**Hand-over note: welding robots, state purchasing agency**

The agency equips railway workshops and technical colleges with fenced welding cells. It is tendering for a floor-standing six-axis arc welding robot arm, complete with wire feeder and torch. We should plan for 400 a year.

**Work**
- 6 kg at the tool flange, with its centre of gravity up to 100 mm in front of the flange and 100 mm off its axis.
- Reach of 1,380 mm from the waist axis to the wrist centre.
- The waist turns at least 150° each way, to serve a table on either side.
- At least 120°/s on the three main axes and 250°/s on the wrist.
- Return to a seam within ±0.2 mm.
- The feeder weighs about 5 kg and takes 0.8 to 1.6 mm wire. Soft wire buckles in long cables, so the torch cable may be 1 m at most.

**Fitting in**
- Tool face to ISO 9409-1-40-4-M6.
- The cell's bed has a flat steel pad, 450 x 450 mm, open behind. It may be welded on but not drilled, and the robot must come off again.
- The cabinet is already chosen: 200 V servo supply, 24 V brakes. Its cables end in MIL-DTL-5015 plugs, shell 28 for power and shell 24 for signals.
- At most 680 mm across the body, for workshop doors, and 220 kg in all, for the sites' hoists.

**Conditions**
- Spatter and grinding dust.
- Welding voltage must never reach the arm.
- The arm holds its position when power fails.
- A main axis that runs away at full speed may not break a casting or a gear.
- The sites' own fitters change motors, belts, cables and anything bent in a crash, with the robot on its bed.

The maker is an ordinary robot builder: machining, sheet metal, welding, painting and assembly in house. Outside it has foundries, forges, moulders, gear and bearing makers, rubber and plastics converters, and electronics firms.

The designer's answer:

## What the load asks of six axes

I assume 10 kg for the elbow housing, 9 for the forearm, 3 for the wrist, 12 for the lower arm, and 8 for feeder and stand. Main axes reach 135°/s (2.36 rad/s) in 0.3 s.

| Axis | Needs, N m (J3 to J6 at rest) | Joint gives, rated / peak |
|---|---|---|
| J1 waist | about 44 kg m² x 2.36 / 0.3 = 346 | 412 / 1,029 |
| J2 shoulder | 36 kg x 9.81 x 0.536 + 12 x 9.81 x 0.21 = 214, plus about 11 kg m² x 2.36 / 0.3 = 87 to accelerate alone | 412 / 1,029 |
| J3 elbow | (9 x 0.5 + 3 x 0.73 + 6 x 0.9) x 9.81 = 119 | 412 / 1,029 |
| J4 roll | 6 x 9.81 x 0.224 + 1.5 = 15 | 34 / 74 |
| J5 bend | the same, 15 | 19 / 43 |
| J6 twist | 6 x 9.81 x 0.1 = 6 | 12 / 34 |

At 75% efficiency the motors match: 4.8 x 121 gives 436 N m, 0.64 x 80 gives 38, 0.32 x 80 gives 19 and 0.32 x 50 gives 12. One motor and reducer serve J1, J2 and J3.

## Where the weight sits

| Choice | Taken | Rejected, and why |
|---|---|---|
| Elbow drive | At the shoulder, through crank and rod | At the elbow: 13.3 kg of motor and reducer add 70 N m to J2, which then also carries J3's 119. That makes 403 of 412 before any acceleration |
| Wrist motors | J5 and J6 in the forearm | Behind the elbow: needs nested shafts through J4. Both motors weigh only 1.7 kg, or 8 N m at J3 |
| Feeder | On the elbow housing | On a post in the cell: the flange travels over 1.4 m to either side, which a 1 m cable can't follow |
| Waist cables | A band rolling round the reducer | Through its middle: the input gear is there |

The shoulder stands 160 mm forward and 530 above the foot. The lower arm is 536 long. The wrist centre lies 700 along the forearm and 100 above the elbow.

## The parallelogram and its dead point

Crank and elbow tail are 145 between centres, and the rod is as long as the arm. The forearm therefore keeps its angle to the floor when J2 alone moves.

The rod's lever shrinks as the arms fold or straighten. At 28° between them it is 145 x sin 28° = 68 mm, so J3's peak puts 1,029 / 0.068 = 15 kN into the rod. Its fluted section of about 386 mm² then sees 39 MPa. At 170° the force would be 41 kN, so travel ends at 150°. That costs reach.

The two shoulder motors face each other across the turret. The near one swings the arm and the far one turns the crank, in a slot in the arm's foot. A thin 100 x 125 bearing round the crank shaft carries the arm's second side. It slides on and floats outside, because pilots in two cheeks never line up exactly. Elbow and rod run on preloaded taper roller pairs.

## A slim wrist

J4 has a hollow motor and reducer. Four 5 mm leads pass its 16 mm tube. Its crossed rollers alone carry the forearm: (9 x 0.27 + 3 x 0.5 + 6 x 0.67) x 9.81 = 78 N m at rest, against a rating of 187.

J5 and J6 are driven by toothed belts under the forearm's side covers. J6 goes on through mitre gears on the J5 axis, so bending also turns the flange; the controller must cancel this.

## Running into the stops

- **J1:** a screw head meets a soft steel pin of 22 mm at 172°. At 280 MPa, usual for S235 bar, it bends at 22³/6 x 280 / 41.5 = 12 kN, and takes the arm's 122 J or so in 10 mm.
- **J2:** lugs on the hub meet polyurethane buffers, at an estimated 8.3 kN.
- **J3:** one buffer at each end of travel.

Switches just beyond the range of each main axis open the stop circuit first. Every axis motor has a brake.

## Materials and processes at 400 a year

| Pieces | Material | Process |
|---|---|---|
| Base | cast iron | cored sand casting, milled |
| Turret, crank | ductile iron | sand casting, milled |
| Lower arm, elbow housing, forearm, wrist body, link rod, covers, torch bracket | aluminium A356 | sand casting, milled |
| Crank shaft, roll shaft, motor adapters, trunnion, tool flange | steel C45 | turned, drilled |
| Elbow shaft, rod pins | 42CrMo4 | turned, hardened, ground |
| Elbow caps, nose ring | aluminium 6061-T6 | turned |
| Waist plate, floor plate, shoulder stop, feeder plate | steel S235 | laser; waist plate faced on both sides |
| Feeder tray and risers, cable guard, base hatch | steel DC01 | laser, bent or rolled |
| Connector panel, motor plates | aluminium 5052-H32 | laser |
| Gaskets | nitrile rubber, sponge | steel-rule die |

The large castings are hollow with closed walls, which sand cores form and a solid die can't. They need about 1° of draft and 2.5 mm of stock on machined faces. Iron stays in the base, the turret and the crank. Both reducer pilots in the turret are cut in one clamping.

Motors, reducers, bearings, belts, mitre gears, switches, buffers, feeder and torch are bought.

## Cables and the live feeder

Round the waist, three flat cables stand on edge and roll between a fixed guard and a turning drum. The harness climbs inside the lower arm, where open turns take up the elbow's motion, and branches under the rear cover. It is clamped on both sides of each joint it crosses.

The feeder is at welding voltage. It stands on 5 mm of phenolic laminate with insulating bushes round its screws, and a sleeve insulates the torch neck.

## Building and mending it

1. Weld the floor plate to the bed; bolt on the base with the J1 drive and waist plate.
2. Add the turret, then lower in the arm with crank and rod.
3. Slide the shoulder reducers in from outside; fit adapters, motors and covers.
4. Pin on the elbow with J4; add forearm, wrist, motors, belts and side covers.
5. Plug the harness, close the rear cover, add torch and feeder.

J1's motor must sink 32 mm to leave its adapter and has 38. It then leaves through the base's 152 mm rear window. The bent stop pin comes out through a plugged hole in the turret's floor.

The brakes sit in the motors, so the arm drops when J2's or J3's comes off. The site's hoist must hold it first, by an M8 eye bolt, which isn't in the model yet and must be added to the robot's delivery. Its thread is in the elbow housing, 0.2 m in front of the elbow. With the forearm level, and the torch cable and the sensor's lead unplugged, J3 asks 119 / 0.2 = 600 N of it and J2 214 / 0.536 = 400; such a bolt carries 1,400 N straight up.

## Verdict on each target

- **Payload:** met by the torques above, and J3 to J6 have over 2.5 times their need at peak, for acceleration; J4's rollers in an emergency stop are to be tested.
- **Reach 1,380:** met at 150°: 160 + √((700 + 536 cos 30°)² + (100 + 536 sin 30°)²) = 1,381. A lower arm of 510 would reach 1,356, and even straight arms only 160 + 510 + 707 = 1,377. The longer one costs J2 about 18 N m, 10 to hold and 8 to accelerate.
- **Waist:** met, ±170° against 150°.
- **Speed:** to be tested. At 135 and 300°/s the ratios ask 2,720 rpm of the large motors and up to 4,000 of the small ones, above their rated speeds of about 1,990 and 2,980. The motors' torque curves have to be checked there first.
- **±0.2 mm:** to be tested.
- **Torch cable:** to be tested. It is about 0.8 m by estimate, but 0.97 m with its 176 mm plug; its bends at the wrist's extremes are open too.
- **Tool face, wire sizes:** met, with four M6 on a 40 mm circle, a 25 mm bore and a 6 mm pin hole; the feeder takes 0.8 to 1.6 mm.
- **Cabinet plugs:** met for shells 28 and 24; the cabinet's maker has yet to confirm that the inserts match our 37 and 24 pins.
- **Pad:** met, 390 mm square on 450; four M16 screws release the robot.
- **Width:** met, 604 mm over the motor covers, of 680 allowed.
- **Mass:** met by estimate, 184 kg of 220; to be weighed.
- **Dust and spatter:** seals or shields at the bearings, gaskets under most covers but not the motor covers, which need them too, over brakes and encoders; to be tested.
- **Insulation, holding without power:** provided; to be tested. J2's brake must hold 214 / 121 = 1.8 N m, and its maker has to state its torque.
- **Runaway:** to be tested, once the shock that rotor and motor torque send through each reducer, and J3's buffer forces on the castings, are worked out.
- **Repair on the bed:** met for motors, belts, harness, stop pin and shoulder stop, and for a bent torch or bracket, which four M6 screws release. For J2's and J3's motors, the missing eye bolt must be added first.

Weak spots: the forearm's six root screws need an offset driver. J4, J5 and J6 have no mechanical stops, only the controller's limits. J6 has its full turn with the wrist straight; with the arm folded and the wrist bent by 103°, as drawn, the torch meets the shoulder after some 100° to either side. J4's motor comes out only after the forearm. The shoulder stop is reamed with its turret, so a finished spare wouldn't fit. An M6 thread in the end of each dowel draws it out, and spares come without dowel holes: the fitter screws one on, then drills and reams it through the cheek's. The crank can pinch, so the fence is essential; for teaching inside it, the cabinet must have an enabling switch and a limit of 250 mm/s.

## Teaching inside the fence is not yet proven

The cabinet is already chosen, but nothing shows yet that it has the enabling switch and the limit of 250 mm/s. Its maker has to prove both, and that holds up the robot's release. The model that follows has no cabinet and can't show them.

design.py (build123d, millimetres) builds the pieces and their assembly, and ends with product, the parts list, where each made piece names the folder of its shop programs. Its other words: bodies: what moves as one, the first standing still; joins: how the copies of a body hold; joints: a tree, each at 0 in the pose drawn; loops: pins that close a linkage; couples: gears, screws, belts and cables; cables: drawn only; order: each copy with the way it comes from, and how far; show: about six seconds of the product at work; stands: false if it is held, hung or bolted down; mounted: what a wall, door or bench holds; yearly: how many are made in a year; spec: the ratings, loads, sizes and flows of such a product; drives: what moves each axis; tools: tool points with their payload; tolerances: datums, sizes and fits that matter, by piece. Part 1 of 5:

FILE: design.py
"""Six-axis arc welding robot with a parallel-link elbow, 6 kg payload, 1,380 mm reach, with wire feeder and torch."""
import math
from functools import cache
from typing import NamedTuple

from build123d import *

# ---------------------------------------------------------------- axes and pose
SHOULDER_X, SHOULDER_Z = 160, 530  # J2 from the waist axis and from the foot
ARM = 536  # J2 to the elbow; the link rod has the same length
ELBOW_RISE = 100  # elbow to the forearm's line
FOREARM = 700  # elbow to the wrist centre
FLANGE = 100  # wrist centre to the tool face
CRANK = 145  # crank and elbow tail between centres
WAIST, LEAN, DIP, BEND = 33, 49, 13, 103

DRAFT = 1.2  # of the castings
STOCK = 2.5  # on their machined faces
LEAD = 0.5  # lead-in chamfers
BREAK, CAST_EDGE = 0.4, 1  # where a hand meets them, milled edges are broken and cast ones rounded
SLIP = 0.04  # play of a pilot, taken off the shaft
TIGHT, SNUG = 0.015, 0.01  # interference of a large and of a small bearing ring
PITCH = {3: 0.5, 4: 0.7, 5: 0.8, 6: 1, 8: 1.25, 10: 1.5, 12: 1.75, 16: 2}
CLEAR = {3: 3.4, 4: 4.5, 5: 5.5, 6: 6.6, 8: 9, 10: 11, 16: 18}
HEAD = {3: 5.5, 4: 7, 5: 8.5, 6: 10, 8: 13, 10: 16, 12: 18, 16: 24}
KEY = {3: 2.5, 4: 3, 5: 4, 6: 5, 8: 6, 10: 8, 12: 10, 16: 14}

X, Y, Z = Vector(1, 0, 0), Vector(0, 1, 0), Vector(0, 0, 1)
UP = (Align.CENTER, Align.CENTER, Align.MIN)
CUT = Mode.SUBTRACT
SIDES = (-1, 1)  # the side of the J2 motor, then the other


def facing(at, way, x=None):
    """The place at a point whose z axis points that way."""
    way = Vector(way).normalized()
    return Plane(Vector(at), x or (X if abs(way.X) < 0.9 else Y).cross(way).cross(way) * -1, way).location


def polar(r, angle):
    return r * math.cos(math.radians(angle)), r * math.sin(math.radians(angle))


def circle_of(pcd, count, start=0, z=0, on=Location()):
    return [on * Pos(*polar(pcd / 2, start + 360 * k / count), z) for k in range(count)]


def raised(places, by):
    return [at * Pos(0, 0, by) for at in places]


def flipped(places):
    return [at * Rot(180, 0, 0) for at in places]


def corners(points):
    """For each corner (x, y) or (x, y, radius) of a closed outline: where its arc begins and ends, its centre, and whether it turns left."""
    out = []
    for before, here, after in zip([points[-1], *points], points, [*points[1:], points[0]]):
        p, r = Vector(*here[:2]), here[2] if len(here) > 2 else 0
        a, b = (Vector(*before[:2]) - p).normalized(), (Vector(*after[:2]) - p).normalized()
        half = math.radians(a.get_angle(b)) / 2
        out.append((p + a * r / math.tan(half), p + b * r / math.tan(half), p + (a + b).normalized() * r / math.sin(half), b.cross(a).Z > 0) if r else (p, p, None, False))
    return out


def outline(points, plane=Plane.XY):
    """The face inside such an outline."""
    edges, turns = [], corners(points)
    for (start, end, centre, _), following in zip(turns, [*turns[1:], turns[0]]):
        if centre is not None:
            edges.append(Edge.make_three_point_arc(start, centre + ((start + end) / 2 - centre).normalized() * (start - centre).length, end))
        if (following[0] - end).length > 1e-6:
            edges.append(Edge.make_line(end, following[0]))
    return plane * Face(Wire(edges))


def oblong(x0, x1, y0, y1, r=0):
    return [(x0, y0, r), (x1, y0, r), (x1, y1, r), (x0, y1, r)]


def half_section(points, along="Z"):
    """The face that is revolved: (radius, height) or (radius, height, corner radius) about Z, or about X or Y."""
    return outline(points, {"Z": Plane.XZ, "X": Plane(x_dir=Y, z_dir=-Z, origin=(0, 0, 0)), "Y": Plane.XY}[along])


def disc(d, plane):
    return Face(Wire.make_circle(d / 2, plane))


def pull(face, reach, way=Y, back=None, mode=Mode.ADD, edge=0):
    """Extrudes a face that lies in the parting to both sides, with draft; edge is a radius round both ends."""
    halves = [Solid.extrude_taper(face if face.normal_at().dot(v) > 0 else -face, v, DRAFT) for v in (way * reach, way * -(back or reach))]
    if edge:
        halves = [half.fillet(edge, half.faces().sort_by(Axis((0, 0, 0), v))[-1].edges()) for half, v in zip(halves, (way, -way))]
    add(halves[0].fuse(halves[1]), mode=mode)


def rod(d, start, end, mode=Mode.ADD, end_d=None):
    """A cylinder or cone between two points."""
    plane, length = Plane(facing(start, Vector(end) - Vector(start))), (Vector(end) - Vector(start)).length
    add(Solid.make_cone(d / 2, end_d / 2, length, plane) if end_d else Solid.make_cylinder(d / 2, length, plane), mode=mode)


def block(x0, x1, y0, y1, z0, z1, r=0, mode=Mode.ADD):
    extrude(outline(oblong(x0, x1, y0, y1, r), Plane.XY.offset(z0)), z1 - z0, dir=Z, mode=mode)


def oval(a, b, fullness, plane, count, lean=0):
    """A closed curve of these half axes: an ellipse at a fullness of 2, nearly square at 10. Its sides lean in from the first axis, for draft."""
    ways = [polar(1, 360 * (k + 0.5) / count) for k in range(count)]
    reach = [(abs(u) ** fullness + abs(v) ** fullness) ** (-1 / fullness) for u, v in ways]
    return plane * Wire([Edge.make_spline([((a - lean * b * abs(v) * r) * u * r, b * v * r) for (u, v), r in zip(ways, reach)], periodic=True, parameters=list(range(count + 1)))])


def eased(rows, count):
    """Rows at even steps of their first number, on curves through the given ones that never overshoot them."""
    rates = [[(v - u) / (b[0] - a[0]) for u, v in zip(a, b)] for a, b in zip(rows, rows[1:])]
    slopes = [rates[0], *([2 * p * q / (p + q) if p * q > 0 else 0 for p, q in zip(a, b)] for a, b in zip(rates, rates[1:])), rates[-1]]
    for i in range(count):
        s = rows[0][0] + (rows[-1][0] - rows[0][0]) * i / (count - 1)
        k = max(j for j in range(len(rows) - 1) if rows[j][0] <= s)
        h = rows[k + 1][0] - rows[k][0]
        t = (s - rows[k][0]) / h
        yield [(1 + 2 * t) * (1 - t) ** 2 * a + t * (1 - t) ** 2 * h * p + t * t * (3 - 2 * t) * b + t * t * (t - 1) * h * q for a, b, p, q in zip(rows[k], rows[k + 1], slopes[k], slopes[k + 1])]


class Holes(NamedTuple):
    """Holes of one size. Each place lies where a screw's head bears or its thread begins, with z out of the metal."""
    at: list
    d: float
    depth: float
    tap: bool = False
    blind: bool = False
    seat: float = 0  # diameter of a counterbore or spot face above the place
    above: float = 1  # how far metal may stand above the place
    sink: float = 0  # diameter of a countersink
    ream: bool = False
    fine: float = 0  # pitch of a thread that isn't coarse
    point: float = 140  # of the drill
    runout: float = 3  # pitches that a blind hole is drilled past its thread

    @property
    def pitch(self):
        return self.fine or PITCH[self.d]

    @property
    def drill(self):
        return round(round((self.d - self.pitch) * 20) / 20, 2) if self.tap else self.d

    @property
    def drilled(self):
        return self.depth + (self.runout * self.pitch if self.tap else 0.6 * self.ream) * self.blind


class Bore(NamedTuple):
    """A stepped bore, (diameter, depth) from its mouth, with a lead-in."""
    at: Location
    steps: list
    lead: float = LEAD


class Pocket(NamedTuple):
    """What a cutter clears above a floor."""
    at: Location
    points: list
    height: float


def spot(at, d, height):
    """A round spot face."""
    return Pocket(at, oblong(-d / 2, d / 2, -d / 2, d / 2, d / 2), height)


def index_mark(at):
    """A drilled dimple. One on each side of a joint: they stand in line at the axis's zero"""
    return Holes([at], 3, 0.5, blind=True, point=118)


def machine(*features):
    """Cuts holes, bores and pockets out of the part that is being built."""
    tools = []
    for f in features:
        if isinstance(f, Pocket):
            tools += [f.at * Solid.extrude(outline(f.points), Z * f.height)]
        elif isinstance(f, Bore):
            tops = [-f.lead, *(-depth for _, depth in f.steps)]
            wall = [p for (d, depth), top in zip(f.steps, tops) for p in ((d / 2, top), (d / 2, -depth))]
            mouth = [(0, 0.2), (f.steps[0][0] / 2 + f.lead + 0.2, 0.2)] if f.lead else [(0, 0)]
            tools += [f.at * Solid.revolve(half_section([*mouth, *wall, (0, tops[-1])]), 360, Axis.Z)]
        else:
            r, core = f.d / 2, f.drill / 2
            top = [(f.seat / 2, f.above), (f.seat / 2, 0), (r, 0)] if f.seat else [(f.sink / 2, f.above), (f.sink / 2, 0), (r, r - f.sink / 2)] if f.sink else [(r, f.above)]
            foot = [(core, -f.depth)] * f.tap + [(core, -f.drilled)] if f.drilled > f.depth else []
            tip = f.drilled + f.blind * core * math.tan(math.radians(90 - f.point / 2))
            tool = Solid.revolve(half_section([(0, f.above), *top, (r, -f.depth), *foot, (0, -tip)]), 360, Axis.Z)
            tools += [at * tool for at in f.at]
    add(tools, mode=CUT)


def threads(*tables):
    """The tapped holes of a bought unit."""
    return [{"male": False, "d": h.d, "pitch": h.pitch, "from": list(at.position), "to": list((at * Pos(0, 0, -h.depth)).position)} for h in tables for at in h.at]


def turned(points):
    """A plain turned body about Z."""
    with BuildPart() as body:
        revolve(half_section(points), Axis.Z)
    return body.part


def ring(outer, inner, z0, z1):
    return turned([(inner / 2, z0), (outer / 2, z0), (outer / 2, z1), (inner / 2, z1)])


def stepped(outer, inner=(), lead=LEAD):
    """The half section of a turned piece from its steps, (diameter, from, to), outside and inside. Every outward corner has a lead-in."""
    points = [p for d, a, b in outer for p in ((d / 2, a), (d / 2, b))] + [p for d, a, b in (inner or [(0, outer[0][1], outer[-1][2])])[::-1] for p in ((d / 2, b), (d / 2, a))]
    out = []
    for before, here, after in zip([points[-1], *points], points, [*points[1:], points[0]]):
        a, b = Vector(before) - Vector(here), Vector(after) - Vector(here)
        if here[0] and b.cross(a).Z > 0 and min(a.length, b.length) > 2.2 * lead:
            out += [tuple(round(v, 5) for v in Vector(here) + way.normalized() * lead)[:2] for way in (a, b)]
        else:
            out.append(here)
    return out


# ---------------------------------------------------------------- standard parts
THIN_NUT_H = 6


def make_cap_screw(m, length):
    with BuildPart() as screw:
        revolve(half_section([(0, -length), (0.4 * m, -length), (m / 2, 0.1 * m - length), (m / 2, 0), (HEAD[m] / 2, 0), (HEAD[m] / 2, 0.9 * m), (0.45 * HEAD[m], m), (0, m)]), Axis.Z)
        with BuildSketch(Plane.XY.offset(m)):
            RegularPolygon(KEY[m] / 2, 6, major_radius=False)
        extrude(amount=-0.55 * m, mode=CUT)
    return screw.part


def make_sunk_screw(m, length):
    with BuildPart() as screw:
        revolve(half_section([(0, -length), (0.4 * m, -length), (m / 2, 0.1 * m - length), (m / 2, -0.62 * m), (1.12 * m, 0), (0, 0)]), Axis.Z)
        with BuildSketch():
            RegularPolygon(0.32 * m, 6, major_radius=False)
        extrude(amount=-0.44 * m, mode=CUT)
    return screw.part


def make_set_screw(m, length):
    with BuildPart() as screw:
        revolve(half_section([(0, -length), (0.3 * m, -length), (m / 2, 0.2 * m - length), (m / 2, 0), (0, 0)]), Axis.Z)
        with BuildSketch():
            RegularPolygon(m / 4, 6, major_radius=False)
        extrude(amount=-0.45 * length, mode=CUT)
    return screw.part


def make_screw_plug(m, length, key):
    """DIN 906."""
    with BuildPart() as plug:
        revolve(half_section(stepped([(m, -length, 0)], lead=1)), Axis.Z)
        with BuildSketch():
            RegularPolygon(key / 2, 6, major_radius=False)
        extrude(amount=-0.7 * length, mode=CUT)
    return plug.part


def make_thin_nut():
    """ISO 4035, M12 x 1."""
    with BuildPart() as nut:
        with BuildSketch():
            RegularPolygon(9, 6, major_radius=False)
        extrude(amount=THIN_NUT_H)
        rod(12, Z * 0, Z * THIN_NUT_H, CUT)
    return nut.part


def make_lock_nut():
    """ISO 7040, M5."""
    with BuildPart() as nut:
        with BuildSketch():
            RegularPolygon(4, 6, major_radius=False)
        extrude(amount=4.7)
        rod(7.5, Z * 4.7, Z * 6.2, end_d=6.4)
        rod(5, Z * 0, Z * 6.2, CUT)
    return nut.part


DIAMOND_PIN, DIAMOND_HEAD, DIAMOND_LAND = (6, 14), 6, 1.5


def make_diamond_pin():
    """Round shank of r6, undercut, and relieved head of g6. The head bears on two lands toward y, and is free along x, where the joint's other pin or its spigot lies."""
    (d, length), land = DIAMOND_PIN, DIAMOND_LAND / 2
    with BuildPart() as pin:
        neck = length - DIAMOND_HEAD - 1
        revolve(half_section(stepped([(d + 0.02, 0, neck), (d - 1, neck, neck + 1), (d - 0.01, neck + 1, length)])), Axis.Z)
        for s in SIDES:
            flats = [(s * land, -d / 2), (s * (land + d / 4), 0), (s * land, d / 2), (s * d, d / 2), (s * d, -d / 2)]
            extrude(outline(flats, Plane.XY.offset(length - DIAMOND_HEAD)), DIAMOND_HEAD, dir=Z, mode=CUT)
    return pin.part


def make_ball_race(size, outer):
    """One ring of a deep groove ball bearing (bore, outside, width); the balls are drawn as a ridge on the inner ring."""
    bore, od, width = size
    mid, ball, c = (bore + od) / 4, (od - bore) / 10, width / 2
    if outer:
        return turned([(mid + ball, 0), (od / 2 - 0.3, 0), (od / 2, 0.3), (od / 2, width - 0.3), (od / 2 - 0.3, width), (mid + ball, width), (mid + ball, c + ball), (mid + 1.5 * ball, c), (mid + ball, c - ball)])
    edge = mid + ball - 0.05
    return turned([(bore / 2, 0), (mid - ball, 0), (mid - ball, 0.4), (edge, 0.4), (edge, c - ball), (edge + ball / 2, c), (edge, c + ball), (edge, width - 0.4), (mid - ball, width - 0.4), (mid - ball, width), (bore / 2, width)])


def cone_set(size):
    """How far a cone's small face lies behind the back of its cup."""
    return size[2] - size[4]


def make_taper_race(size, outer):
    """Cup or cone of a taper roller bearing (bore, outside, and widths of the whole, the cup and the cone); the cup's back lies on z = 0."""
    bore, od, width, cup, _ = size
    small, slope = od / 2 - 0.2 * (od - bore) - 0.5, 0.25
    if outer:
        return turned([(small, 0), (od / 2 - 0.5, 0), (od / 2, 0.5), (od / 2, cup), (small + slope * cup, cup)])
    rib = bore / 2 + 0.16 * (od - bore)
    return turned([(bore / 2, cone_set(size)), (rib - 1, cone_set(size)), (rib - 1, 1.2), (small + slope * 1.2 - 0.04, 1.2), (small + slope * (cup + 0.4) - 0.04, cup + 0.4), (rib, width - 1), (rib, width), (bore / 2, width)])


SHIELD_T = 0.3


def make_taper_shield(size):
    """Sheet steel ring that is clamped behind a cone and runs on its cup's face: grease stays in, and spatter out."""
    bore, od, width, cup, _ = size
    rib, lip = bore / 2 + 0.16 * (od - bore) + 0.8, od / 2 - 1.3
    return turned([(bore / 2 + 0.05, width), (rib, width), (lip, cup + 1), (lip, cup + 0.04), (lip + SHIELD_T, cup + 0.04), (lip + SHIELD_T, cup + 1.2), (rib + 0.1, width + SHIELD_T), (bore / 2 + 0.05, width + SHIELD_T)])


def make_shaft_seal(size):
    """Rotary shaft seal (shaft, bore, width): the air side lies on z = 0."""
    r, h, w = size[0] / 2, (size[1] - size[0]) / 2, size[2]
    case = [(0.93, 0), (1, 0.1), (1, 0.9), (0.93, 1), (0.76, 1), (0.72, 0.28)]
    lip = [(0.3, 0.28), (0.33, 0.8), (0.25, 0.95), (0, 0.72), (0.205, 0.28), (0.22, 0)]
    return turned([*[(r + a * h, b * w) for a, b in case], *[(r + a * w, b * w) for a, b in lip]])


def make_o_ring(bore, cord):
    with BuildPart() as seal:
        Torus((bore + cord) / 2, cord / 2)
    return seal.part


def make_blind_grommet(hole, wall):
    """Rubber plug for a hole in a wall, whose face lies on z = 0."""
    r = hole / 2
    return turned([(0, 2), (r + 2, 2), (r + 3, 0), (r, 0), (r, -wall), (r + 0.6, -wall), (r - 1, -wall - 2), (r - 2.5, -wall - 2), (r - 2.5, 0), (0, 0)])


def make_lead_grommet(hole, wall, ways):
    """Slit rubber plug that closes round its leads; a way is (x, y, diameter)."""
    r = hole / 2
    with BuildPart() as grommet:
        revolve(half_section([(0, 2), (r + 2.5, 2), (r + 3.5, 0), (r, 0), (r, -wall), (r + 0.6, -wall), (r - 0.6, -wall - 2), (0, -wall - 2)]), Axis.Z)
        for x, y, d in ways:
            rod(d, (x, y, -wall - 2), (x, y, 2), CUT)
    return grommet.part


GRIP_PITCH, GRIP_THREAD, GRIP_H = 1.5, 10, 18


def make_cord_grip(m, across, ways):
    """Split gland for leads that have their plugs on. Its insert is clamped on each of them, against pull and twist."""
    with BuildPart() as grip:
        with BuildSketch(Plane.XY.offset(1)):
            RegularPolygon(across / 2, 6, major_radius=False)
        extrude(amount=7)
        revolve(half_section([(0, -GRIP_THREAD), (m / 2, -GRIP_THREAD), (m / 2, 0), (across / 2 - 0.5, 0), (across / 2 - 0.5, GRIP_H, 3), (0, GRIP_H)]), Axis.Z)
        for x, y, d in ways:
            rod(d, (x, y, -GRIP_THREAD), (x, y, GRIP_H), CUT)
    return grip.part


# Free and fitted thickness of the gaskets: rubber between milled faces, sponge on a raw casting
RUBBER, SPONGE = (1, 0.85), (3, 2)


def make_gasket(outer, opening, holes, t):
    with BuildPart() as gasket:
        extrude(outline(outer), t, dir=Z)
        extrude(outline(opening), t, dir=Z, mode=CUT)
        machine(Holes([Pos(at.position.X, at.position.Y, t) for at in holes.at], holes.d, t + 1))
    return gasket.part


def make_grease_nipple():
    """DIN 71412 A, M6."""
    with BuildPart() as nipple:
        with BuildSketch():
            RegularPolygon(3.5, 6, major_radius=False)
        extrude(amount=3)
        revolve(half_section([(0, -5.5), (3, -5.5), (3, 3), (2, 5), (3.25, 7.5), (2, 10), (0, 10)]), Axis.Z)
        rod(2, Z * -5.5, Z * 9, CUT)
    return nipple.part


def make_angled_nipple():
    """DIN 71412 B, M6: the head leans 45 degrees toward +x."""
    with BuildPart() as nipple:
        with BuildSketch():
            RegularPolygon(4.5, 6, major_radius=False, rotation=30)
        extrude(amount=8)
        rod(6, Z * -5.5, Z * 0)
        with Locations(Pos(0, 0, 4.5) * Rot(0, 45, 0)):
            add(turned([(0, 0), (3, 0), (3, 5), (2.45, 6.4), (2.45, 7.8), (3.25, 8.8), (3.25, 9.9), (1.6, 12.5), (0, 12.5)]))
        rod(2.5, Z * -5.5, Z * 4.5, CUT)
    return nipple.part


def make_buffer(d, height, m, stud):
    """Polyurethane bonded on a steel plate with a stud."""
    return turned([(0, -stud), (m / 2, -stud), (m / 2, 0), (d / 2, 0), (d / 2, height, 3), (0, height)])


CLIP_T = 1


def clip_reach(size):
    """From a cable clip's screw to the middle of its loop."""
    return size[0] / 2 + HEAD[size[2]] / 2 + 3


def make_cable_clip(size):
    """P-clip (width and height of the bundle, screw), drawn shut; the loop lies toward +x of the screw."""
    w, h, m = size
    x = clip_reach(size)
    with BuildPart() as clip:
        extrude(outline(oblong(x - w / 2 - CLIP_T, x + w / 2 + CLIP_T, 0, h + 2 * CLIP_T, 4 + CLIP_T), Plane.XZ), m, both=True)
        block(-m, x, -m, m, 0, 2 * CLIP_T, 2)
        extrude(outline(oblong(x - w / 2, x + w / 2, CLIP_T, h + CLIP_T, 4), Plane.XZ), m, both=True, mode=CUT)
        rod(CLEAR[m], Z * 0, Z * 2 * CLIP_T, CUT)
    return clip.part


LUG_BARREL = (Vector(8, 0, 7), Vector(30, 0, 15))


def make_earth_lug():
    """Crimped cable lug, M6."""
    with BuildPart() as lug:
        block(-6, 10, -6, 6, 0, 2, 3)
        block(6, 10, -3, 3, 0, 7)
        rod(9, *LUG_BARREL)
        rod(6.4, Z * 0, Z * 2, CUT)
    return lug.part


# ---------------------------------------------------------------- main drive, the same at J1, J2 and J3
# Its z axis points from the motor into the joint, from the back of the reducer; its y axis points to the motor's plugs.
RV_RATIO = 121
RV_FLANGE, RV_FLANGE_H, RV_BODY, RV_BODY_H, RV_BORE = 159, 18, 133, 54, 112
RV_OUT, RV_SPIGOT, RV_PCD, RV_OUT_PCD, RV_OUT_SEAT = 58, 40, 146, 76, 26.5
RV_SLIP = 0.02  # play of its two pilots, h6 in H6
RV_SEAT_H, RV_PROUD = 32, 0.5  # thickness of the casting round it, and how far its back stands out of that
ADAPTER_D, ADAPTER_H, ADAPTER_SPIGOT = 172, 12, 4
MOTOR_FLANGE, MOTOR_FLANGE_H, MOTOR_PILOT, MOTOR_PCD = 130, 14, 110, 145
MOTOR_D, MOTOR_BACK, MOTOR_SHAFT, MOTOR_KEY, MOTOR_TIP = 128, -84, 19, 6, 20
BRAKE_BACK, ENCODER_BACK = -128, -170  # J1's ends 38 above the bed, and is free of its pinion after 27
COVER_D, COVER_BACK, CAP_BACK, CAP_D, COVER_WALL, COVER_LUG = 132, -146, -190, 65, 4, 28
MAIN_SEAL, OUTPUT_SEAL = (30, 47, 7), (RV_BORE - 1.6, 124, 5)  # the lip of the second is drawn into the carrier
MAIN_O_RING, O_GROOVE = (120, 2.5), (119.6, 126.2, 1.9)
CASE_O_RING, CASE_GROOVE, CASE_WAY_SPAN = (129, 2), (129.8, 2.7), 4.2  # one on each side of the case's way, so far from it, shuts the way off from the pilot's ends
BONDED_SEAL = (10.7, 12.6, 16, 1.5)  # lip, inside and outside of the steel ring, and thickness; one under each output screw shuts its hole
LUG_ANGLE, RIB_ANGLES = 28, [a + 90 * k for k in range(4) for a in (-27, -14, -1, 12) if k != 1]
SOCKET_Y, PLUG_H = 76, 16

RV_CASE_AT = [Pos(*polar(RV_PCD / 2, 22.5 * k)) for k in range(16) if k % 4]
RV_CASE_HOLES = Holes(flipped(raised(RV_CASE_AT, 7)), CLEAR[6], 12, seat=11, above=8)
RV_ADAPTER_TAPS = Holes(flipped(circle_of(RV_PCD, 4)), 6, 14, tap=True)
RV_OUT_HOLES = Holes(flipped(circle_of(RV_OUT_PCD, 8, 22.5, RV_OUT_SEAT)), CLEAR[10], RV_OUT - RV_OUT_SEAT + 1, seat=17, above=RV_OUT_SEAT - 5)
ADAPTER_HOLES = Holes(flipped(circle_of(RV_PCD, 4, z=-5.5)), CLEAR[6], 5.5, seat=11, above=6.5)
ADAPTER_TAPS = Holes(flipped(circle_of(MOTOR_PCD, 4, 45, -ADAPTER_H)), 8, ADAPTER_H, tap=True)
MOTOR_HOLES = Holes(raised(ADAPTER_TAPS.at, MOTOR_FLANGE_H), CLEAR[8], MOTOR_FLANGE_H + 1)
MOTOR_LUG_TAPS = Holes(flipped(circle_of(146, 4, LUG_ANGLE, MOTOR_BACK)), 5, 14, tap=True)
COVER_HOLES = Holes(raised(MOTOR_LUG_TAPS.at, COVER_LUG), CLEAR[5], COVER_LUG, seat=10, above=STOCK + 0.5)
MAIN_SOCKETS = [facing((x, SOCKET_Y, -44), Y) for x in (-11, 11)]  # power with brake, and encoder
LARGE_PLUG, SMALL_PLUG = 17, 12  # their threads
# Grease goes through the gears: at J2 and J3 from the cheek's nipple and the case's way to an adapter's port, at J1 from an adapter's port to the carrier's vent.
GREASE_Z, GREASE_R, GREASE_ANGLES, CASE_WAY_Z = -5, 46, (78, 258), 25
RV_CASE_WAY = Holes([facing((0, -RV_BODY / 2, CASE_WAY_Z), -Y)], 3, (RV_BODY - RV_BORE) / 2 + 1)
CASE_O_RING_Z = [CASE_WAY_Z + s * CASE_WAY_SPAN for s in SIDES]
RV_VENT = Holes([Pos(0, 0, RV_OUT + 3)], 6, 13, tap=True)
GREASE_TAPS = Holes([Rot(0, 0, a) * facing((ADAPTER_D / 2, 0, GREASE_Z), X, -Z) for a in GREASE_ANGLES], 6, 8, tap=True, blind=True)
GREASE_WAYS = [Holes(GREASE_TAPS.at, 3, ADAPTER_D / 2 - GREASE_R + 2, blind=True, point=118), Holes([Pos(*polar(GREASE_R, a), ADAPTER_SPIGOT) for a in GREASE_ANGLES], 3, ADAPTER_SPIGOT - GREASE_Z - 0.5, blind=True, point=118)]
ADAPTER_SECTION = stepped([(ADAPTER_D, -ADAPTER_H, 0), (RV_BORE - SLIP, 0, ADAPTER_SPIGOT)],
                          [(MOTOR_PILOT, -ADAPTER_H, -8), (36, -8, -3.5), (MAIN_SEAL[1], -3.5, ADAPTER_SPIGOT)])


def socket_taps(places, power=SMALL_PLUG):
    """A motor's sockets for power and encoder."""
    return [Holes([at], d, 8, tap=True, fine=1) for at, d in zip(places, (power, SMALL_PLUG))]


def reducer_seat(drive):
    """Counterbore and pilot bore, the lead-in for the O-rings, and the threads that a casting gives the reducer."""
    return (Bore(drive * Pos(0, 0, RV_PROUD) * Rot(180, 0, 0), [(RV_FLANGE + 1, RV_FLANGE_H - RV_PROUD), (RV_BODY, RV_SEAT_H + 3)]),
            Bore(drive * Pos(0, 0, RV_FLANGE_H) * Rot(180, 0, 0), [(RV_BODY, 2)], 1),
            Holes([drive * at for at in flipped(raised(RV_CASE_AT, RV_FLANGE_H))], 6, RV_SEAT_H - RV_FLANGE_H + 0.5, tap=True))


def make_main_reducer_case():
    with BuildPart() as case:
        r, body = RV_BORE / 2, (RV_BODY - RV_SLIP) / 2
        revolve(half_section([(r, 0), (RV_FLANGE / 2, 0), (RV_FLANGE / 2, RV_FLANGE_H), (body, RV_FLANGE_H), (body, RV_BODY_H - 1), (RV_BODY / 2 - 1, RV_BODY_H),
                              (OUTPUT_SEAL[1] / 2, RV_BODY_H), (OUTPUT_SEAL[1] / 2, RV_BODY_H - OUTPUT_SEAL[2]), (r, RV_BODY_H - OUTPUT_SEAL[2]), (r, 48), (r + 4, 44), (r, 40), (r, 20), (r + 4, 16), (r, 12)]), Axis.Z)  # with the tracks of its angular-contact pair
        add([ring(RV_BODY, CASE_GROOVE[0], z - CASE_GROOVE[1] / 2, z + CASE_GROOVE[1] / 2) for z in CASE_O_RING_Z], mode=CUT)
        machine(RV_CASE_HOLES, RV_ADAPTER_TAPS, RV_CASE_WAY)
    return case.part


def make_main_reducer_output():
    with BuildPart() as carrier:
        r, s = RV_BORE / 2 - 0.05, (RV_SPIGOT - RV_SLIP) / 2
        revolve(half_section([(15.5, 6), (r, 6), (r, 12), (r + 4, 16), (r, 20), (r, 40), (r + 4, 44), (r, 48), (r, RV_OUT), (s, RV_OUT), (s, RV_OUT + 2.5), (s - 0.5, RV_OUT + 3), (0, RV_OUT + 3),
                              (0, 48.1), (9.05, 48.1), (9.05, 30), (18, 30), (18, 23.9), (15.5, 23.9)]), Axis.Z)
        machine(RV_OUT_HOLES, RV_VENT)
    return carrier.part


def make_main_reducer_input():
    with BuildPart() as gear:
        revolve(half_section([(MOTOR_SHAFT / 2 + 0.5, -7), (14.5, -7), (15, -6), (15, 24), (17.5, 24), (17.5, 29.9), (9, 29.9), (9, 48), (0, 48), (0, MOTOR_TIP + 0.1), (MOTOR_SHAFT / 2, MOTOR_TIP + 0.1), (MOTOR_SHAFT / 2, -6.5)]), Axis.Z)
        block(-MOTOR_KEY / 2, MOTOR_KEY / 2, 0, 12.3, -7, MOTOR_TIP, mode=CUT)
    return gear.part


def make_bonded_seal_ring():
    _, web, outer, t = BONDED_SEAL
    return ring(outer, web, 0, t)


def make_bonded_seal_lip():
    """It stands out on both sides until the screw is tight."""
    r, w, t, proud = BONDED_SEAL[0] / 2, BONDED_SEAL[1] / 2, BONDED_SEAL[3], 0.22
    half = [(r, 0.3 * t), (r + 0.25 * (w - r), -proud), ((r + w) / 2, -proud), (w, 0)]
    return turned([*half, *[(x, t - z) for x, z in half[::-1]]])


def make_motor_adapter():
    with BuildPart() as plate:
        revolve(half_section(ADAPTER_SECTION), Axis.Z)
        add(ring(O_GROOVE[1], O_GROOVE[0], -O_GROOVE[2], 0), mode=CUT)
        machine(ADAPTER_HOLES, ADAPTER_TAPS, GREASE_TAPS, *GREASE_WAYS)
    return plate.part


def make_main_motor_frame():
    with BuildPart() as frame:
        half, front = MOTOR_FLANGE / 2, -ADAPTER_H - MOTOR_FLANGE_H
        block(-half, half, -half, half, front, -ADAPTER_H, 16)
        rod(MOTOR_PILOT - SLIP, Z * -ADAPTER_H, Z * -8.5)
        rod(MOTOR_D, Z * front, Z * MOTOR_BACK)
        with Locations(*[Rot(0, 0, a) * Pos(MOTOR_D / 2, 0, MOTOR_BACK) for a in RIB_ANGLES]):
            Box(10, 5, front - MOTOR_BACK - 6, align=UP)
        with Locations(*flipped(MOTOR_LUG_TAPS.at)):
            Cylinder(7.5, 14, align=UP)
        with Locations(*[Rot(0, 0, LUG_ANGLE + 90 * k) * Pos(66, 0, MOTOR_BACK) for k in range(4)]):
            Box(12, 12, 14, align=UP)
        block(-23, 23, 55, SOCKET_Y, -58, -30, 3)  # terminal housing
        with Locations((69, 0, -48), (-69, 0, -48)):  # rating plates
            Box(2, 44, 24)
        rod(116, Z * (front - 2), Z * (MOTOR_BACK + 6), CUT)
        rod(MOTOR_SHAFT + 1.1, Z * MOTOR_BACK, Z * 0, CUT)
        machine(MOTOR_HOLES, MOTOR_LUG_TAPS, *socket_taps(MAIN_SOCKETS, LARGE_PLUG))
    return frame.part


def make_stator(outer, inner, z0, z1, teeth=12):
    """Laminations with their slots, in which the winding lies."""
    with BuildPart() as stator:
        add(ring(outer, inner, z0, z1))
        with Locations((0, 0, z0)), PolarLocations((outer + 1.3 * inner) / 4.6, teeth):
            Cylinder((outer - inner) / 9, z1 - z0, align=UP, mode=CUT)
    return stator.part


def make_main_motor_rotor():
    with BuildPart() as rotor:
        revolve(half_section([(0, ENCODER_BACK + 8), (5, ENCODER_BACK + 8), (5, -126), (7, -126), (7, -106), (40, -106), (40, -100), (7, -100), (7, -86), (10, -86), (10, -77.9), (14, -77.9), (14, -70), (34, -70), (34, -36), (14, -36), (14, -28.1), (10, -28.1), (10, -7),
                              (MOTOR_SHAFT / 2, -7), (MOTOR_SHAFT / 2, MOTOR_TIP - 1), (MOTOR_SHAFT / 2 - 1, MOTOR_TIP), (0, MOTOR_TIP)]), Axis.Z)  # with its magnets and the brake's disc
        block(-MOTOR_KEY / 2, MOTOR_KEY / 2, 0, 12, -5, MOTOR_TIP - 2)
    return rotor.part


def make_main_motor_brake():
    return turned([(11, MOTOR_BACK), (50, MOTOR_BACK), (50, BRAKE_BACK, 2), (8, BRAKE_BACK), (8, -106.3), (41, -106.3), (41, -99.7), (11, -99.7)])


def make_main_motor_encoder():
    return turned([(5.05, BRAKE_BACK), (25, BRAKE_BACK), (25, ENCODER_BACK, 2), (0, ENCODER_BACK), (0, ENCODER_BACK + 7), (5.05, ENCODER_BACK + 7)])


def make_plug(thread):
    """Keyed round plug with a locking ring."""
    with BuildPart() as plug:
        r, grip = thread / 2, 2.5
        revolve(half_section([(0, -7), (r, -7), (r, 0), (r + grip, 0), (r + grip, 7), (r + 0.4 * grip, 8), (min(r, 6), PLUG_H), (0, PLUG_H)]), Axis.Z)
        with PolarLocations(r + grip + 0.4, 8):
            Cylinder(1, 7, align=UP, mode=CUT)
    return plug.part


@cache
def motor_cover_skin():
    with BuildPart() as cover:
        rim, r, c = MOTOR_BACK + STOCK, COVER_D / 2, CAP_D / 2
        revolve(half_section([(0, rim), (r, rim), (r - 1.5, COVER_BACK, 5), (c, COVER_BACK, 3), (c - 1.2, CAP_BACK, 4), (0, CAP_BACK)]), Axis.Z)
        for a in RIB_ANGLES:
            rod(8, (*polar(r, a), rim + 2), (*polar(r - 1, a), COVER_BACK + 8), end_d=5.5)
        split(bisect_by=Plane.XY.offset(rim), keep=Keep.BOTTOM)
        lug = Solid.extrude_taper(-outline([(56, -7.5), (80.5, -7.5, 7.4), (80.5, 7.5, 7.4), (56, 7.5)], Plane.XY.offset(rim)), -Z * (COVER_LUG + 2 * STOCK), DRAFT)
        with PolarLocations(0, 4, LUG_ANGLE):
            add(lug)
        extrude(outline([(-26, 45), (26, 45), (20, 77, 8), (-20, 77, 8)], Plane.XY.offset(rim)), rim - COVER_BACK - 1, dir=-Z, taper=DRAFT)  # way of the encoder's lead
    return cover.part


@cache
def motor_cover_room():
    with BuildPart() as room:
        rim, r, c, end = MOTOR_BACK + STOCK + 1, COVER_D / 2 - COVER_WALL, CAP_D / 2 - COVER_WALL, COVER_BACK + COVER_WALL
        revolve(half_section([(0, rim), (r, rim), (r - 1.5, end, 4), (c, end, 5), (c - 1.2, CAP_BACK + COVER_WALL, 3), (0, CAP_BACK + COVER_WALL)]), Axis.Z)
        extrude(outline([(-20, 48), (20, 48), (16, 73, 5), (-16, 73, 5)], Plane.XY.offset(rim)), rim - end - 1, dir=-Z, taper=DRAFT)
    return room.part


def make_motor_cover():
    with BuildPart() as cover:
        add(motor_cover_skin())
        add(motor_cover_room(), mode=CUT)
        split(bisect_by=Plane.XY.offset(MOTOR_BACK), keep=Keep.BOTTOM)
        machine(COVER_HOLES)
    return cover.part


# ---------------------------------------------------------------- base
FOOT, FOOT_H, FOOT_R, ANCHORS = 364, 22, 28, 300
FLOOR_PLATE, FLOOR_PLATE_T = 390, 20
DRUM_R, DRUM_H, DRUM_WALL = 177, 235, 9
DECK_Z, DECK_H, DECK_BOSS_R = 188, 12, 90
BOX_X, BOX_W, BOX_H, BOX_WALL = -330, 190, 190, 8
BOX_WINDOW, BOX_WINDOW_R = (-76, 76, 22, 174), 16  # J1's motor and the harness come out through it while the robot stays on the floor
GUARD_R, GUARD_T, GUARD_Z, GUARD_ARC = 169, 5, (203, 242), 240
HATCH_Z, HATCH_ARC, HATCH_T, HATCH_CORNER = (94, 194), 48, 2, 8
RIM_SCREW_Z, RIM_SCREW_ANGLES = 220, (-88, -56, -24, 24, 56, 88)
STOP_R, STOP_ANGLE, STOP_BOSS = 148, 225, (52, 38)  # the waist's stop, which its dog meets at 172 degrees to either side
STOP_D, STOP_SOCKET, STOP_H, STOP_TIP = 22, 32, 47, (16, 12)  # its pin, under and over the seat, and the tip that carries the sleeve
SWITCH_R, SWITCH_ANGLE, SWITCH_H, SWITCH_DOGS = 127, 208, 38, 173  # its nuts set it 2 mm under the dogs, which trip it at 170.3 degrees
# The waist's loop is a band of three flat cables, 3 x 24, that stand on edge and roll between the guard and the drum. Each end is moulded into a block
FLAT_T, FLAT_PITCH, LOOP_BLOCK, BLOCK_SEAT, BLOCK_POST = 3, 3.2, (18, 40, 28), 6.5, 15
LOOP_START, LOOP_END = (153, 135), (106, 74)  # radius and angle of the block on the deck, and of the one under the waist plate
LOOP_DRUM_R, LOOP_DRUM_T, LOOP_DRUM_H, LOOP_DRUM_HOLE = 96, 1.5, 42, 116
PANEL_T, SOCKET_FLANGE_T, SOCKET_BACK, SOCKET_SHELL = 6, 4.5, 16, 25
# Flange, square of screws, thread and rings of pins of the two inlets: MIL-DTL-5015 shell 28 for power and shell 24 for signals, so neither takes the other's cable
SOCKETS = [(50.8, 39.7, 44.4, (1, 6, 12, 18)), (44.5, 34.9, 38.1, (1, 8, 15))]

WAIST_DRIVE = Pos(0, 0, DECK_Z) * Rot(0, 0, 180)
DECK_TOP, DECK_SEAT_Z = DECK_Z + RV_SEAT_H, DECK_Z + DECK_H - 2


def drum_r(z):
    return DRUM_R + (DRUM_H - z) * math.tan(math.radians(1))


def on_drum(angle, z, out=0):
    """A place on the drum's wall, square to it."""
    return Rot(0, 0, angle) * Pos(drum_r(z), 0, z) * Rot(0, 89, 0) * Pos(0, 0, out)


BASE_SEAT, BASE_SEAT_LEAD, BASE_SEAT_TAPS = reducer_seat(WAIST_DRIVE)
DECK_FACE_D = 190  # takes in the adapter and its nipple
BASE_DECK_FACE = spot(facing((0, 0, DECK_Z + RV_PROUD), -Z), DECK_FACE_D, STOCK + 1)
RIM_SEAT_Z = GUARD_Z[0] - 1
BASE_CABLE_SLOT = Pocket(Pos(0, 0, DECK_Z - 2), oblong(-157, -95, -52, 52, 20), DECK_H + 5)  # with J1 at 106 degrees the loop's second block is unscrewed and comes down through it
BASE_WINDOW = oblong(-48, 48, HATCH_Z[0] + 8, HATCH_Z[1] - 8, 10)
DECK_HOLES = Holes([Pos(*polar(128, a), DECK_Z + DECK_H) for a in (45, 115, 265, 325)], 6.6, DECK_H + 1)  # drain the deck, and hold the casting on the mill
ANCHOR_HOLES = Holes([Pos(x * ANCHORS / 2, y * ANCHORS / 2, FOOT_H - 2) for x in SIDES for y in SIDES], CLEAR[16], FOOT_H - 2, seat=34, above=2.5)
BASE_PINS = Holes([facing((ANCHORS / 2 + 15, y * 110, 0), -Z) for y in SIDES], 10.2, 12, blind=True)
FLOOR_PINS = Holes(flipped(BASE_PINS.at), 10, 14, blind=True, ream=True)
FLOOR_TAPS = Holes(raised(ANCHOR_HOLES.at, -ANCHOR_HOLES.depth), 16, FLOOR_PLATE_T, tap=True)
FLOOR_OUTLINE, FLOOR_WINDOW = oblong(-FLOOR_PLATE / 2, FLOOR_PLATE / 2, -FLOOR_PLATE / 2, FLOOR_PLATE / 2, 6), 280
RIM_HOLES = Holes([Rot(0, 0, a) * facing((drum_r(RIM_SCREW_Z) - 0.3, 0, RIM_SCREW_Z), X) for a in RIM_SCREW_ANGLES], CLEAR[5], 9, sink=11.4)
HATCH_AT = on_drum(-90, sum(HATCH_Z) / 2) * Rot(0, -90, 0) * Pos(-drum_r(sum(HATCH_Z) / 2), 0, 0)
HATCH_SEAT_R, HATCH_HALF = drum_r(sum(HATCH_Z) / 2) + 0.1, (HATCH_Z[1] - HATCH_Z[0]) / 2
HATCH_R = HATCH_SEAT_R + SPONGE[1]
HATCH_GASKET, HATCH_OPENING = (HATCH_ARC - 0.4, HATCH_HALF - 0.5), (31, HATCH_HALF - 8)  # arc and half height
HATCH_HOLES = Holes([Rot(0, 0, a * (HATCH_ARC / 2 - 3.5)) * facing((HATCH_R + HATCH_T, 0, z * 35), X) for a in SIDES for z in SIDES], CLEAR[5], HATCH_T + 1)
HATCH_TAPS = Holes([HATCH_AT * at for at in raised(HATCH_HOLES.at, -HATCH_T - SPONGE[1] - 0.1)], 5, DRUM_WALL + 1.5, tap=True)
MARK_AT = on_drum(0, 216)
MARK_HOLES = Holes([Pos(0, y * 14, 2) for y in SIDES], CLEAR[4], 3)
MARK_TAPS = Holes([MARK_AT * at for at in raised(MARK_HOLES.at, -2)], 4, 9.5, tap=True)
PANEL_AT = facing((BOX_X - SPONGE[1], 0, sum(BOX_WINDOW[2:]) / 2), -X, -Y)
PANEL_OUTLINE, PANEL_OPENING = oblong(-88, 88, -88, 88, 5), oblong(*BOX_WINDOW[:2], *BOX_WINDOW[:2], BOX_WINDOW_R)
PANEL_GASKET = oblong(-87.5, 87.5, -87.5, 87.5, 4.5)
PANEL_HOLES = Holes([Pos(x * 80, y * 80, PANEL_T) for x in SIDES for y in SIDES], CLEAR[5], PANEL_T + 1)
PANEL_TAPS = Holes([PANEL_AT * at for at in raised(PANEL_HOLES.at, -PANEL_T - SPONGE[1])], 5, 12, tap=True, blind=True)
PANEL_SOCKETS = [Pos(x * 30, -26, PANEL_T) for x in SIDES]
SOCKET_TAPS = [Holes([Pos(x * square / 2, y * square / 2) for x in SIDES for y in SIDES], 3, SOCKET_FLANGE_T, tap=True) for _, square, _, _ in SOCKETS]
SOCKET_HOLES = Holes([s * at for s, taps in zip(PANEL_SOCKETS, SOCKET_TAPS) for at in taps.at], CLEAR[3], PANEL_T)
SHELL_HOLES = [Holes([at], round(thread + 0.6), PANEL_T + 1) for at, (_, _, thread, _) in zip(PANEL_SOCKETS, SOCKETS)]
WAIST_STOP_HOLE = Holes([Pos(*polar(STOP_R, STOP_ANGLE), DECK_SEAT_Z)], STOP_D, STOP_SOCKET, blind=True, ream=True, seat=STOP_D + 4, above=3)
STOP_JACK_TAP = Holes(raised(WAIST_STOP_HOLE.at, -STOP_SOCKET), 10, DECK_SEAT_Z - STOP_SOCKET - DECK_Z + STOP_BOSS[1] + 0.5, tap=True)  # a screw from below lifts a bent pin out
BLOCK_HOLES = Holes([Pos(0, y * 12, LOOP_BLOCK[2] - BLOCK_SEAT) for y in SIDES], CLEAR[6], LOOP_BLOCK[2], seat=11, above=BLOCK_SEAT + 1)
BLOCK_FEET = raised(BLOCK_HOLES.at, BLOCK_SEAT - LOOP_BLOCK[2])
DECK_BLOCK_AT = Rot(0, 0, LOOP_START[1]) * Pos(LOOP_START[0], 0, DECK_Z + DECK_H)
DECK_BLOCK_TAPS = Holes([DECK_BLOCK_AT * at for at in BLOCK_FEET], 6, DECK_H + 0.5, tap=True)
WAIST_SWITCH_HOLE = Holes([Pos(*polar(SWITCH_R, SWITCH_ANGLE), DECK_SEAT_Z)], 12.5, DECK_SEAT_Z - DECK_Z + 0.5, seat=23, above=3)
EARTH_TAP = Holes([facing((-166, 112, FOOT_H - 2), Z, -X)], 6, 12, tap=True, blind=True, seat=23, above=2.5)  # its seat stays bare


@cache
def base_skin():
    with BuildPart() as base:
        extrude(outline(oblong(-FOOT / 2, FOOT / 2, -FOOT / 2, FOOT / 2, FOOT_R), Plane.XY.offset(-STOCK)), FOOT_H + STOCK, taper=DRAFT)
        fillet(base.edges().group_by(Axis.Z)[-1], 2)
        top, deck = DRUM_H + STOCK, DECK_Z + DECK_H
        revolve(half_section([(0, 0), (drum_r(0) - 1.5, 0), (drum_r(FOOT_H - 4), FOOT_H - 4), (drum_r(top), top), (GUARD_R - 2, top), (GUARD_R - 3, deck, 3), (DECK_BOSS_R + 1, deck, 4), (DECK_BOSS_R, DECK_TOP + STOCK), (0, DECK_TOP + STOCK)]), Axis.Z)
        with BuildPart() as box:
            extrude(outline(oblong(BOX_X - 5, -140, -BOX_W / 2 - 2, BOX_W / 2 + 2, 8), Plane.XY.offset(-STOCK)), BOX_H + STOCK, taper=DRAFT)
            fillet(box.edges().group_by(Axis.Z)[-1], 6)
    return base.part

@cache
def base_room():
    with BuildPart() as room:
        deck, inside = DECK_Z - 1.5, BOX_W / 2 - BOX_WALL
        revolve(half_section([(0, -STOCK), (165, -STOCK), (165, FOOT_H - 4), (drum_r(FOOT_H) - DRUM_WALL, FOOT_H + 6, 6), (drum_r(deck) - DRUM_WALL, DECK_Z, 6), (94, DECK_Z), (91, deck), (RV_FLANGE / 2 - STOCK, deck),
                              (RV_FLANGE / 2 - STOCK, DECK_Z + RV_FLANGE_H - STOCK, 3), (RV_BODY / 2 - STOCK, DECK_Z + RV_FLANGE_H - STOCK), (RV_BODY / 2 - STOCK, DECK_TOP + STOCK), (0, DECK_TOP + STOCK)]), Axis.Z)
        with BuildPart() as box:
            extrude(outline(oblong(BOX_X + 10, -120, -inside - 2, inside + 2, 6), Plane.XY.offset(BOX_WALL + 2)), BOX_H - 2 * BOX_WALL - 2, taper=DRAFT)
        extrude(outline(oblong(*BOX_WINDOW, BOX_WINDOW_R), Plane.YZ.offset(BOX_X - 6)), 20, dir=X)
        block(BOX_X - 10, BOX_X, -BOX_W, BOX_W, -2 * STOCK, DRUM_H)  # the core also forms the panel's face
        extrude(outline(BASE_WINDOW, Plane.XZ.offset(150)), 40, dir=-Y)
        rod(STOP_BOSS[0], (*polar(STOP_R, STOP_ANGLE), DECK_Z - STOP_BOSS[1]), (*polar(STOP_R, STOP_ANGLE), DECK_Z + 1), CUT, STOP_BOSS[0] + 4)
    return room.part


def make_base():
    with BuildPart() as base:
        add(base_skin())
        add(base_room(), mode=CUT)
        block(2 * BOX_X, FOOT, -FOOT, FOOT, 0, DRUM_H, mode=Mode.INTERSECT)
        chamfer(base.faces().sort_by(Axis.Z)[-1].outer_wire().edges(), BREAK)
        rod(2 * DECK_BOSS_R + 10, Z * DECK_TOP, Z * DRUM_H, CUT)
        add(ring(2 * GUARD_R, 2 * GUARD_R - 20, RIM_SEAT_Z, DRUM_H), mode=CUT)
        machine(BASE_DECK_FACE, BASE_SEAT, BASE_SEAT_LEAD, BASE_SEAT_TAPS, BASE_CABLE_SLOT, DECK_HOLES, ANCHOR_HOLES, BASE_PINS, RIM_HOLES, HATCH_TAPS, MARK_TAPS, PANEL_TAPS, WAIST_STOP_HOLE, WAIST_SWITCH_HOLE, DECK_BLOCK_TAPS, EARTH_TAP)
        machine(STOP_JACK_TAP)
    return base.part


def make_floor_plate():
    with BuildPart() as plate:
        extrude(outline(FLOOR_OUTLINE), FLOOR_PLATE_T, dir=-Z)
        chamfer(plate.edges().group_by(Axis.Z)[-1], BREAK)
        rod(FLOOR_WINDOW, Z * 0, Z * -FLOOR_PLATE_T, CUT)
        machine(FLOOR_TAPS, FLOOR_PINS)
    return plate.part


def rolled_sheet(r, t, arc, z0, z1, corner=0, mode=Mode.ADD):
    sheet = Solid.revolve(Rot(0, 0, -arc / 2) * half_section([(r, z0), (r + t, z0), (r + t, z1), (r, z1)]), arc, Axis.Z)
    add(sheet.fillet(corner, sheet.edges().sort_by(SortBy.LENGTH)[:4]) if corner else sheet, mode=mode)


GUARD_TAPS = Holes([Rot(0, 0, a) * facing((GUARD_R, 0, RIM_SCREW_Z), X) for a in RIM_SCREW_ANGLES], 5, GUARD_T + 0.5, tap=True)


def make_cable_guard():
    """The band that the waist's cable loop rolls on"""
    with BuildPart() as band:
        rolled_sheet(GUARD_R - GUARD_T - 0.02, GUARD_T, GUARD_ARC, *GUARD_Z)
        machine(GUARD_TAPS)
    return band.part


def make_base_hatch():
    with BuildPart() as hatch:
        rolled_sheet(HATCH_R, HATCH_T, HATCH_ARC, -HATCH_HALF, HATCH_HALF, HATCH_CORNER)
        machine(HATCH_HOLES)
    return hatch.part


def make_hatch_gasket():
    with BuildPart() as gasket:
        (arc, half), (inner_arc, inner_half) = HATCH_GASKET, HATCH_OPENING
        rolled_sheet(HATCH_SEAT_R, SPONGE[0], arc, -half, half, HATCH_CORNER)
        rolled_sheet(HATCH_SEAT_R - 1, SPONGE[0] + 2, inner_arc, -inner_half, inner_half, HATCH_CORNER, CUT)
        machine(HATCH_HOLES._replace(depth=HATCH_T + SPONGE[0]))
    return gasket.part


def make_panel_gasket():
    return make_gasket(PANEL_GASKET, PANEL_OPENING, PANEL_HOLES, SPONGE[0])


MARK_OUTLINE = [(6, -20, 2), (6, 20, 2), (-6, 20, 2), (-6, 9), (-17, 0, 0.8), (-6, -9), (-6, -20, 2)]


def make_zero_mark():
    with BuildPart() as mark:
        extrude(outline(MARK_OUTLINE), 2, dir=Z)
        machine(MARK_HOLES)
    return mark.part


MATCH_R, MATCH_T, MATCH_ARC, MATCH_W, MATCH_TICK, MATCH_ANGLE = 93.4, 2, 18, 8, 1.5, 67
MATCH_HOLES = Holes([Rot(0, 0, 6 * s) * facing((MATCH_R + MATCH_T, 0, 0), X) for s in SIDES], CLEAR[3], MATCH_T + 0.5)


def on_rim(r, angle, y):
    """Where a match mark lies on a drafted rim about the y axis."""
    return Rot(0, -angle, 0) * Pos(r + 0.04, y, 0) * Rot(0, 0, math.copysign(1.3, y)) * Rot(90, 0, 0) * Pos(-MATCH_R, 0, 0)


def match_taps(mark):
    return Holes([mark * at for at in raised(MATCH_HOLES.at, -MATCH_T)], 3, 8, tap=True, blind=True)


def make_match_mark():
    """With the lower arm upright, at J2's zero, the one on the near cheek points at a dimple in the hub, and the one on the hub at a dimple in the far cheek."""
    with BuildPart() as mark:
        rolled_sheet(MATCH_R, MATCH_T, MATCH_ARC, -MATCH_W / 2, MATCH_W / 2)
        for s in SIDES:
            extrude(outline([(-MATCH_TICK, s * MATCH_W / 2), (0, s * (MATCH_W / 2 - MATCH_TICK)), (MATCH_TICK, s * MATCH_W / 2)], Plane.YZ.offset(MATCH_R - 1)), MATCH_T + 2, dir=X, mode=CUT)
        machine(MATCH_HOLES)
    return mark.part


BOARD_SIZE, BOARD_T, BOARD_STANDOFF = (96, 40), 1.6, 8
BOARD_AT = Pos(0, 32, -BOARD_STANDOFF) * Rot(0, 180, 0)
BOARD_HOLES = Holes([Pos(x * 43, y * 15, BOARD_T) for x in SIDES for y in SIDES], 3.2, BOARD_T + 1)
HOLDER_HOLES = Holes([Pos(-16.2, -1, BOARD_T), Pos(30.2, -13, BOARD_T)], 2.6, BOARD_T + 1)  # pegs of the cell holder
STANDOFF_TAPS = Holes([BOARD_AT * at for at in raised(BOARD_HOLES.at, -BOARD_T - BOARD_STANDOFF)], 3, PANEL_T, tap=True)


def make_connector_panel():
    with BuildPart() as panel:
        extrude(outline(PANEL_OUTLINE), PANEL_T, dir=Z)
        machine(PANEL_HOLES, *SHELL_HOLES, SOCKET_HOLES, STANDOFF_TAPS)
    return panel.part


def make_panel_socket(line):
    """Flanged round connector with its key. It is screwed behind the panel, which comes off without it."""
    flange, _, thread, pins = SOCKETS[line]
    with BuildPart() as socket:
        half, r, floor = flange / 2, thread / 2, SOCKET_SHELL - 16
        block(-half, half, -half, half, -SOCKET_FLANGE_T, 0, 4)
        revolve(half_section([(0, -SOCKET_BACK), (r - 1.6, -SOCKET_BACK), (r - 1.6, 0), (r, 0), (r, SOCKET_SHELL), (r - 2.7, SOCKET_SHELL), (r - 2.7, floor), (0, floor)]), Axis.Z)
        block(-1.2, 1.2, r - 4.2, r - 2.2, floor, SOCKET_SHELL - 1)
        with Locations((0, 0, floor)), Locations(*[at for k, count in enumerate(pins) for at in circle_of(2 * (r - 6.6) * k / (len(pins) - 1), count)]):
            Cylinder(0.8, 9, align=UP)
        machine(SOCKET_TAPS[line])
    return socket.part


def make_socket_gasket(line):
    half, r = SOCKETS[line][0] / 2, SHELL_HOLES[line].d / 2
    return make_gasket(oblong(-half, half, -half, half, 4), oblong(-r, r, -r, r, r - 0.1), SOCKET_TAPS[line], RUBBER[0])


def make_battery_board():
    with BuildPart() as board:
        block(-BOARD_SIZE[0] / 2, BOARD_SIZE[0] / 2, -BOARD_SIZE[1] / 2, BOARD_SIZE[1] / 2, 0, BOARD_T)
        machine(BOARD_HOLES, HOLDER_HOLES)
    return board.part


def make_standoff(m, across, height, stud, depth):
    with BuildPart() as post:
        with BuildSketch():
            RegularPolygon(across / 2, 6, major_radius=False)
        extrude(amount=height)
        rod(m, Z * -stud, Z * 0)
        rod(m, Z * (height - depth), Z * height, CUT)
    return post.part


def make_limit_switch():
    """Inductive overtravel switch in an M12 x 1 barrel; it looks along +z."""
    return turned([(0, -26), (2.5, -26), (3, -20), (6, -20), (6, SWITCH_H - 4), (5.2, SWITCH_H - 4), (5.2, SWITCH_H), (0, SWITCH_H)])


STOP_SECTION = stepped([(STOP_D + TIGHT, -STOP_SOCKET, STOP_H - STOP_TIP[1]), (STOP_TIP[0], STOP_H - STOP_TIP[1], STOP_H)])


def make_waist_stop():
    """A soft pin, which is renewed after a crash through the turret's service hole: it yields at 12 kN, and takes the 122 J of the stretched arm at full speed in 10 mm."""
    return turned(STOP_SECTION)


def make_loop_block():
    """Joins the flat cables of the loop to the six round ones."""
    with BuildPart() as splice:
        w, length, h = LOOP_BLOCK
        block(-w / 2, w / 2, -length / 2, length / 2, 0, h, 1)
        machine(BLOCK_HOLES)
    return splice.part


LOOP_DRUM_HOLES = Holes(circle_of(164, 3, 60, LOOP_DRUM_T), CLEAR[5], LOOP_DRUM_T + 1)


def make_loop_drum():
    """Hangs under the waist plate and turns with it, so that the loop's inner run rolls on it and drags on nothing"""
    with BuildPart() as drum:
        r, t = LOOP_DRUM_R, LOOP_DRUM_T
        revolve(half_section([(LOOP_DRUM_HOLE / 2, 0), (r, 0, 4 + t), (r, LOOP_DRUM_H), (r - t, LOOP_DRUM_H), (r - t, t, 4), (LOOP_DRUM_HOLE / 2, t)]), Axis.Z)
        machine(LOOP_DRUM_HOLES)
    return drum.part


# ---------------------------------------------------------------- turret
PLATE_Z, PLATE_H, PLATE_R = DECK_Z + RV_OUT, 20, 165  # the waist plate on the reducer
SKIRT_Z, SKIRT_WALL, FLOOR_Z, FLOOR_H = DRUM_H + 2, 6, 288, 10
TURRET_BOLT_R, TURRET_BOLT_ANGLES = 155, (20, 90, 160, 200, 270, 340)
CHEEK_IN, CHEEK_OUT, CHEEK_R, CHEEK_WALL = 80, 112, 94, 9
CHEEK_FACE_D = 2 * CHEEK_R + 4
CHEEK_OUTLINE = [(-138, FLOOR_Z - 6), (149, FLOOR_Z - 6), (246, 497), (SHOULDER_X, 560), (87, 586)]
# height, centre, half length and half width of the bell that skirt and cheeks are cut from
BELL = [(180, 0, DRUM_R, DRUM_R), (262, 0, DRUM_R, DRUM_R), (284, 0, DRUM_R, DRUM_R), (318, 10, 192, 160), (360, 32, 228, 133), (420, 70, 310, 113), (480, 105, 420, 108), (600, 130, 520, 107)]
WIRING_BOX, WIRING_Y, LID_T = (20, 112, 322, 378), 151, 2
REAR_BLOCK_X, REAR_BLOCK_W = -208, 140
CORE_HOLE, CORE_HOLE_AT = 26, (132, 392)
TRUNK_D, TRUNK_Y = (9, 7, 3), (-4.5, 4.5, -11.5)  # the wrist's power and signals, and the lead of J3's overtravel switch, side by side
TRUNK_GRIP, FLOOR_GRIP_AT = (32, 36), Pos(102, -42, 310)  # thread and spanner; one on a boss of the floor holds the turret's end of J2's loop
FLOOR_WAYS = [(0, -2 - y, d) for y, d in zip(TRUNK_Y, TRUNK_D)]
LEAD_WAYS = [(-3.7, 0, 8), (4.3, 0, 6)]  # of a shoulder motor's two cables in their grommet
SWITCH_LEAD_HOLE, SWITCH_LEAD_AT = 16, facing((0, CHEEK_IN, 388), -Y)
SERVICE_R, SERVICE_PLUG = 146, (36, 15, 19)  # a hole in the floor and a notch in the waist plate reach the stop pin with J1 at 45 degrees, and the screws of the loop's first block at -45
EYE_AT, EYE_WAY = (46, 524), polar(1, 143.5)  # seat of an M12 eye bolt on the back edge of each cheek, above the folded robot's centre of gravity
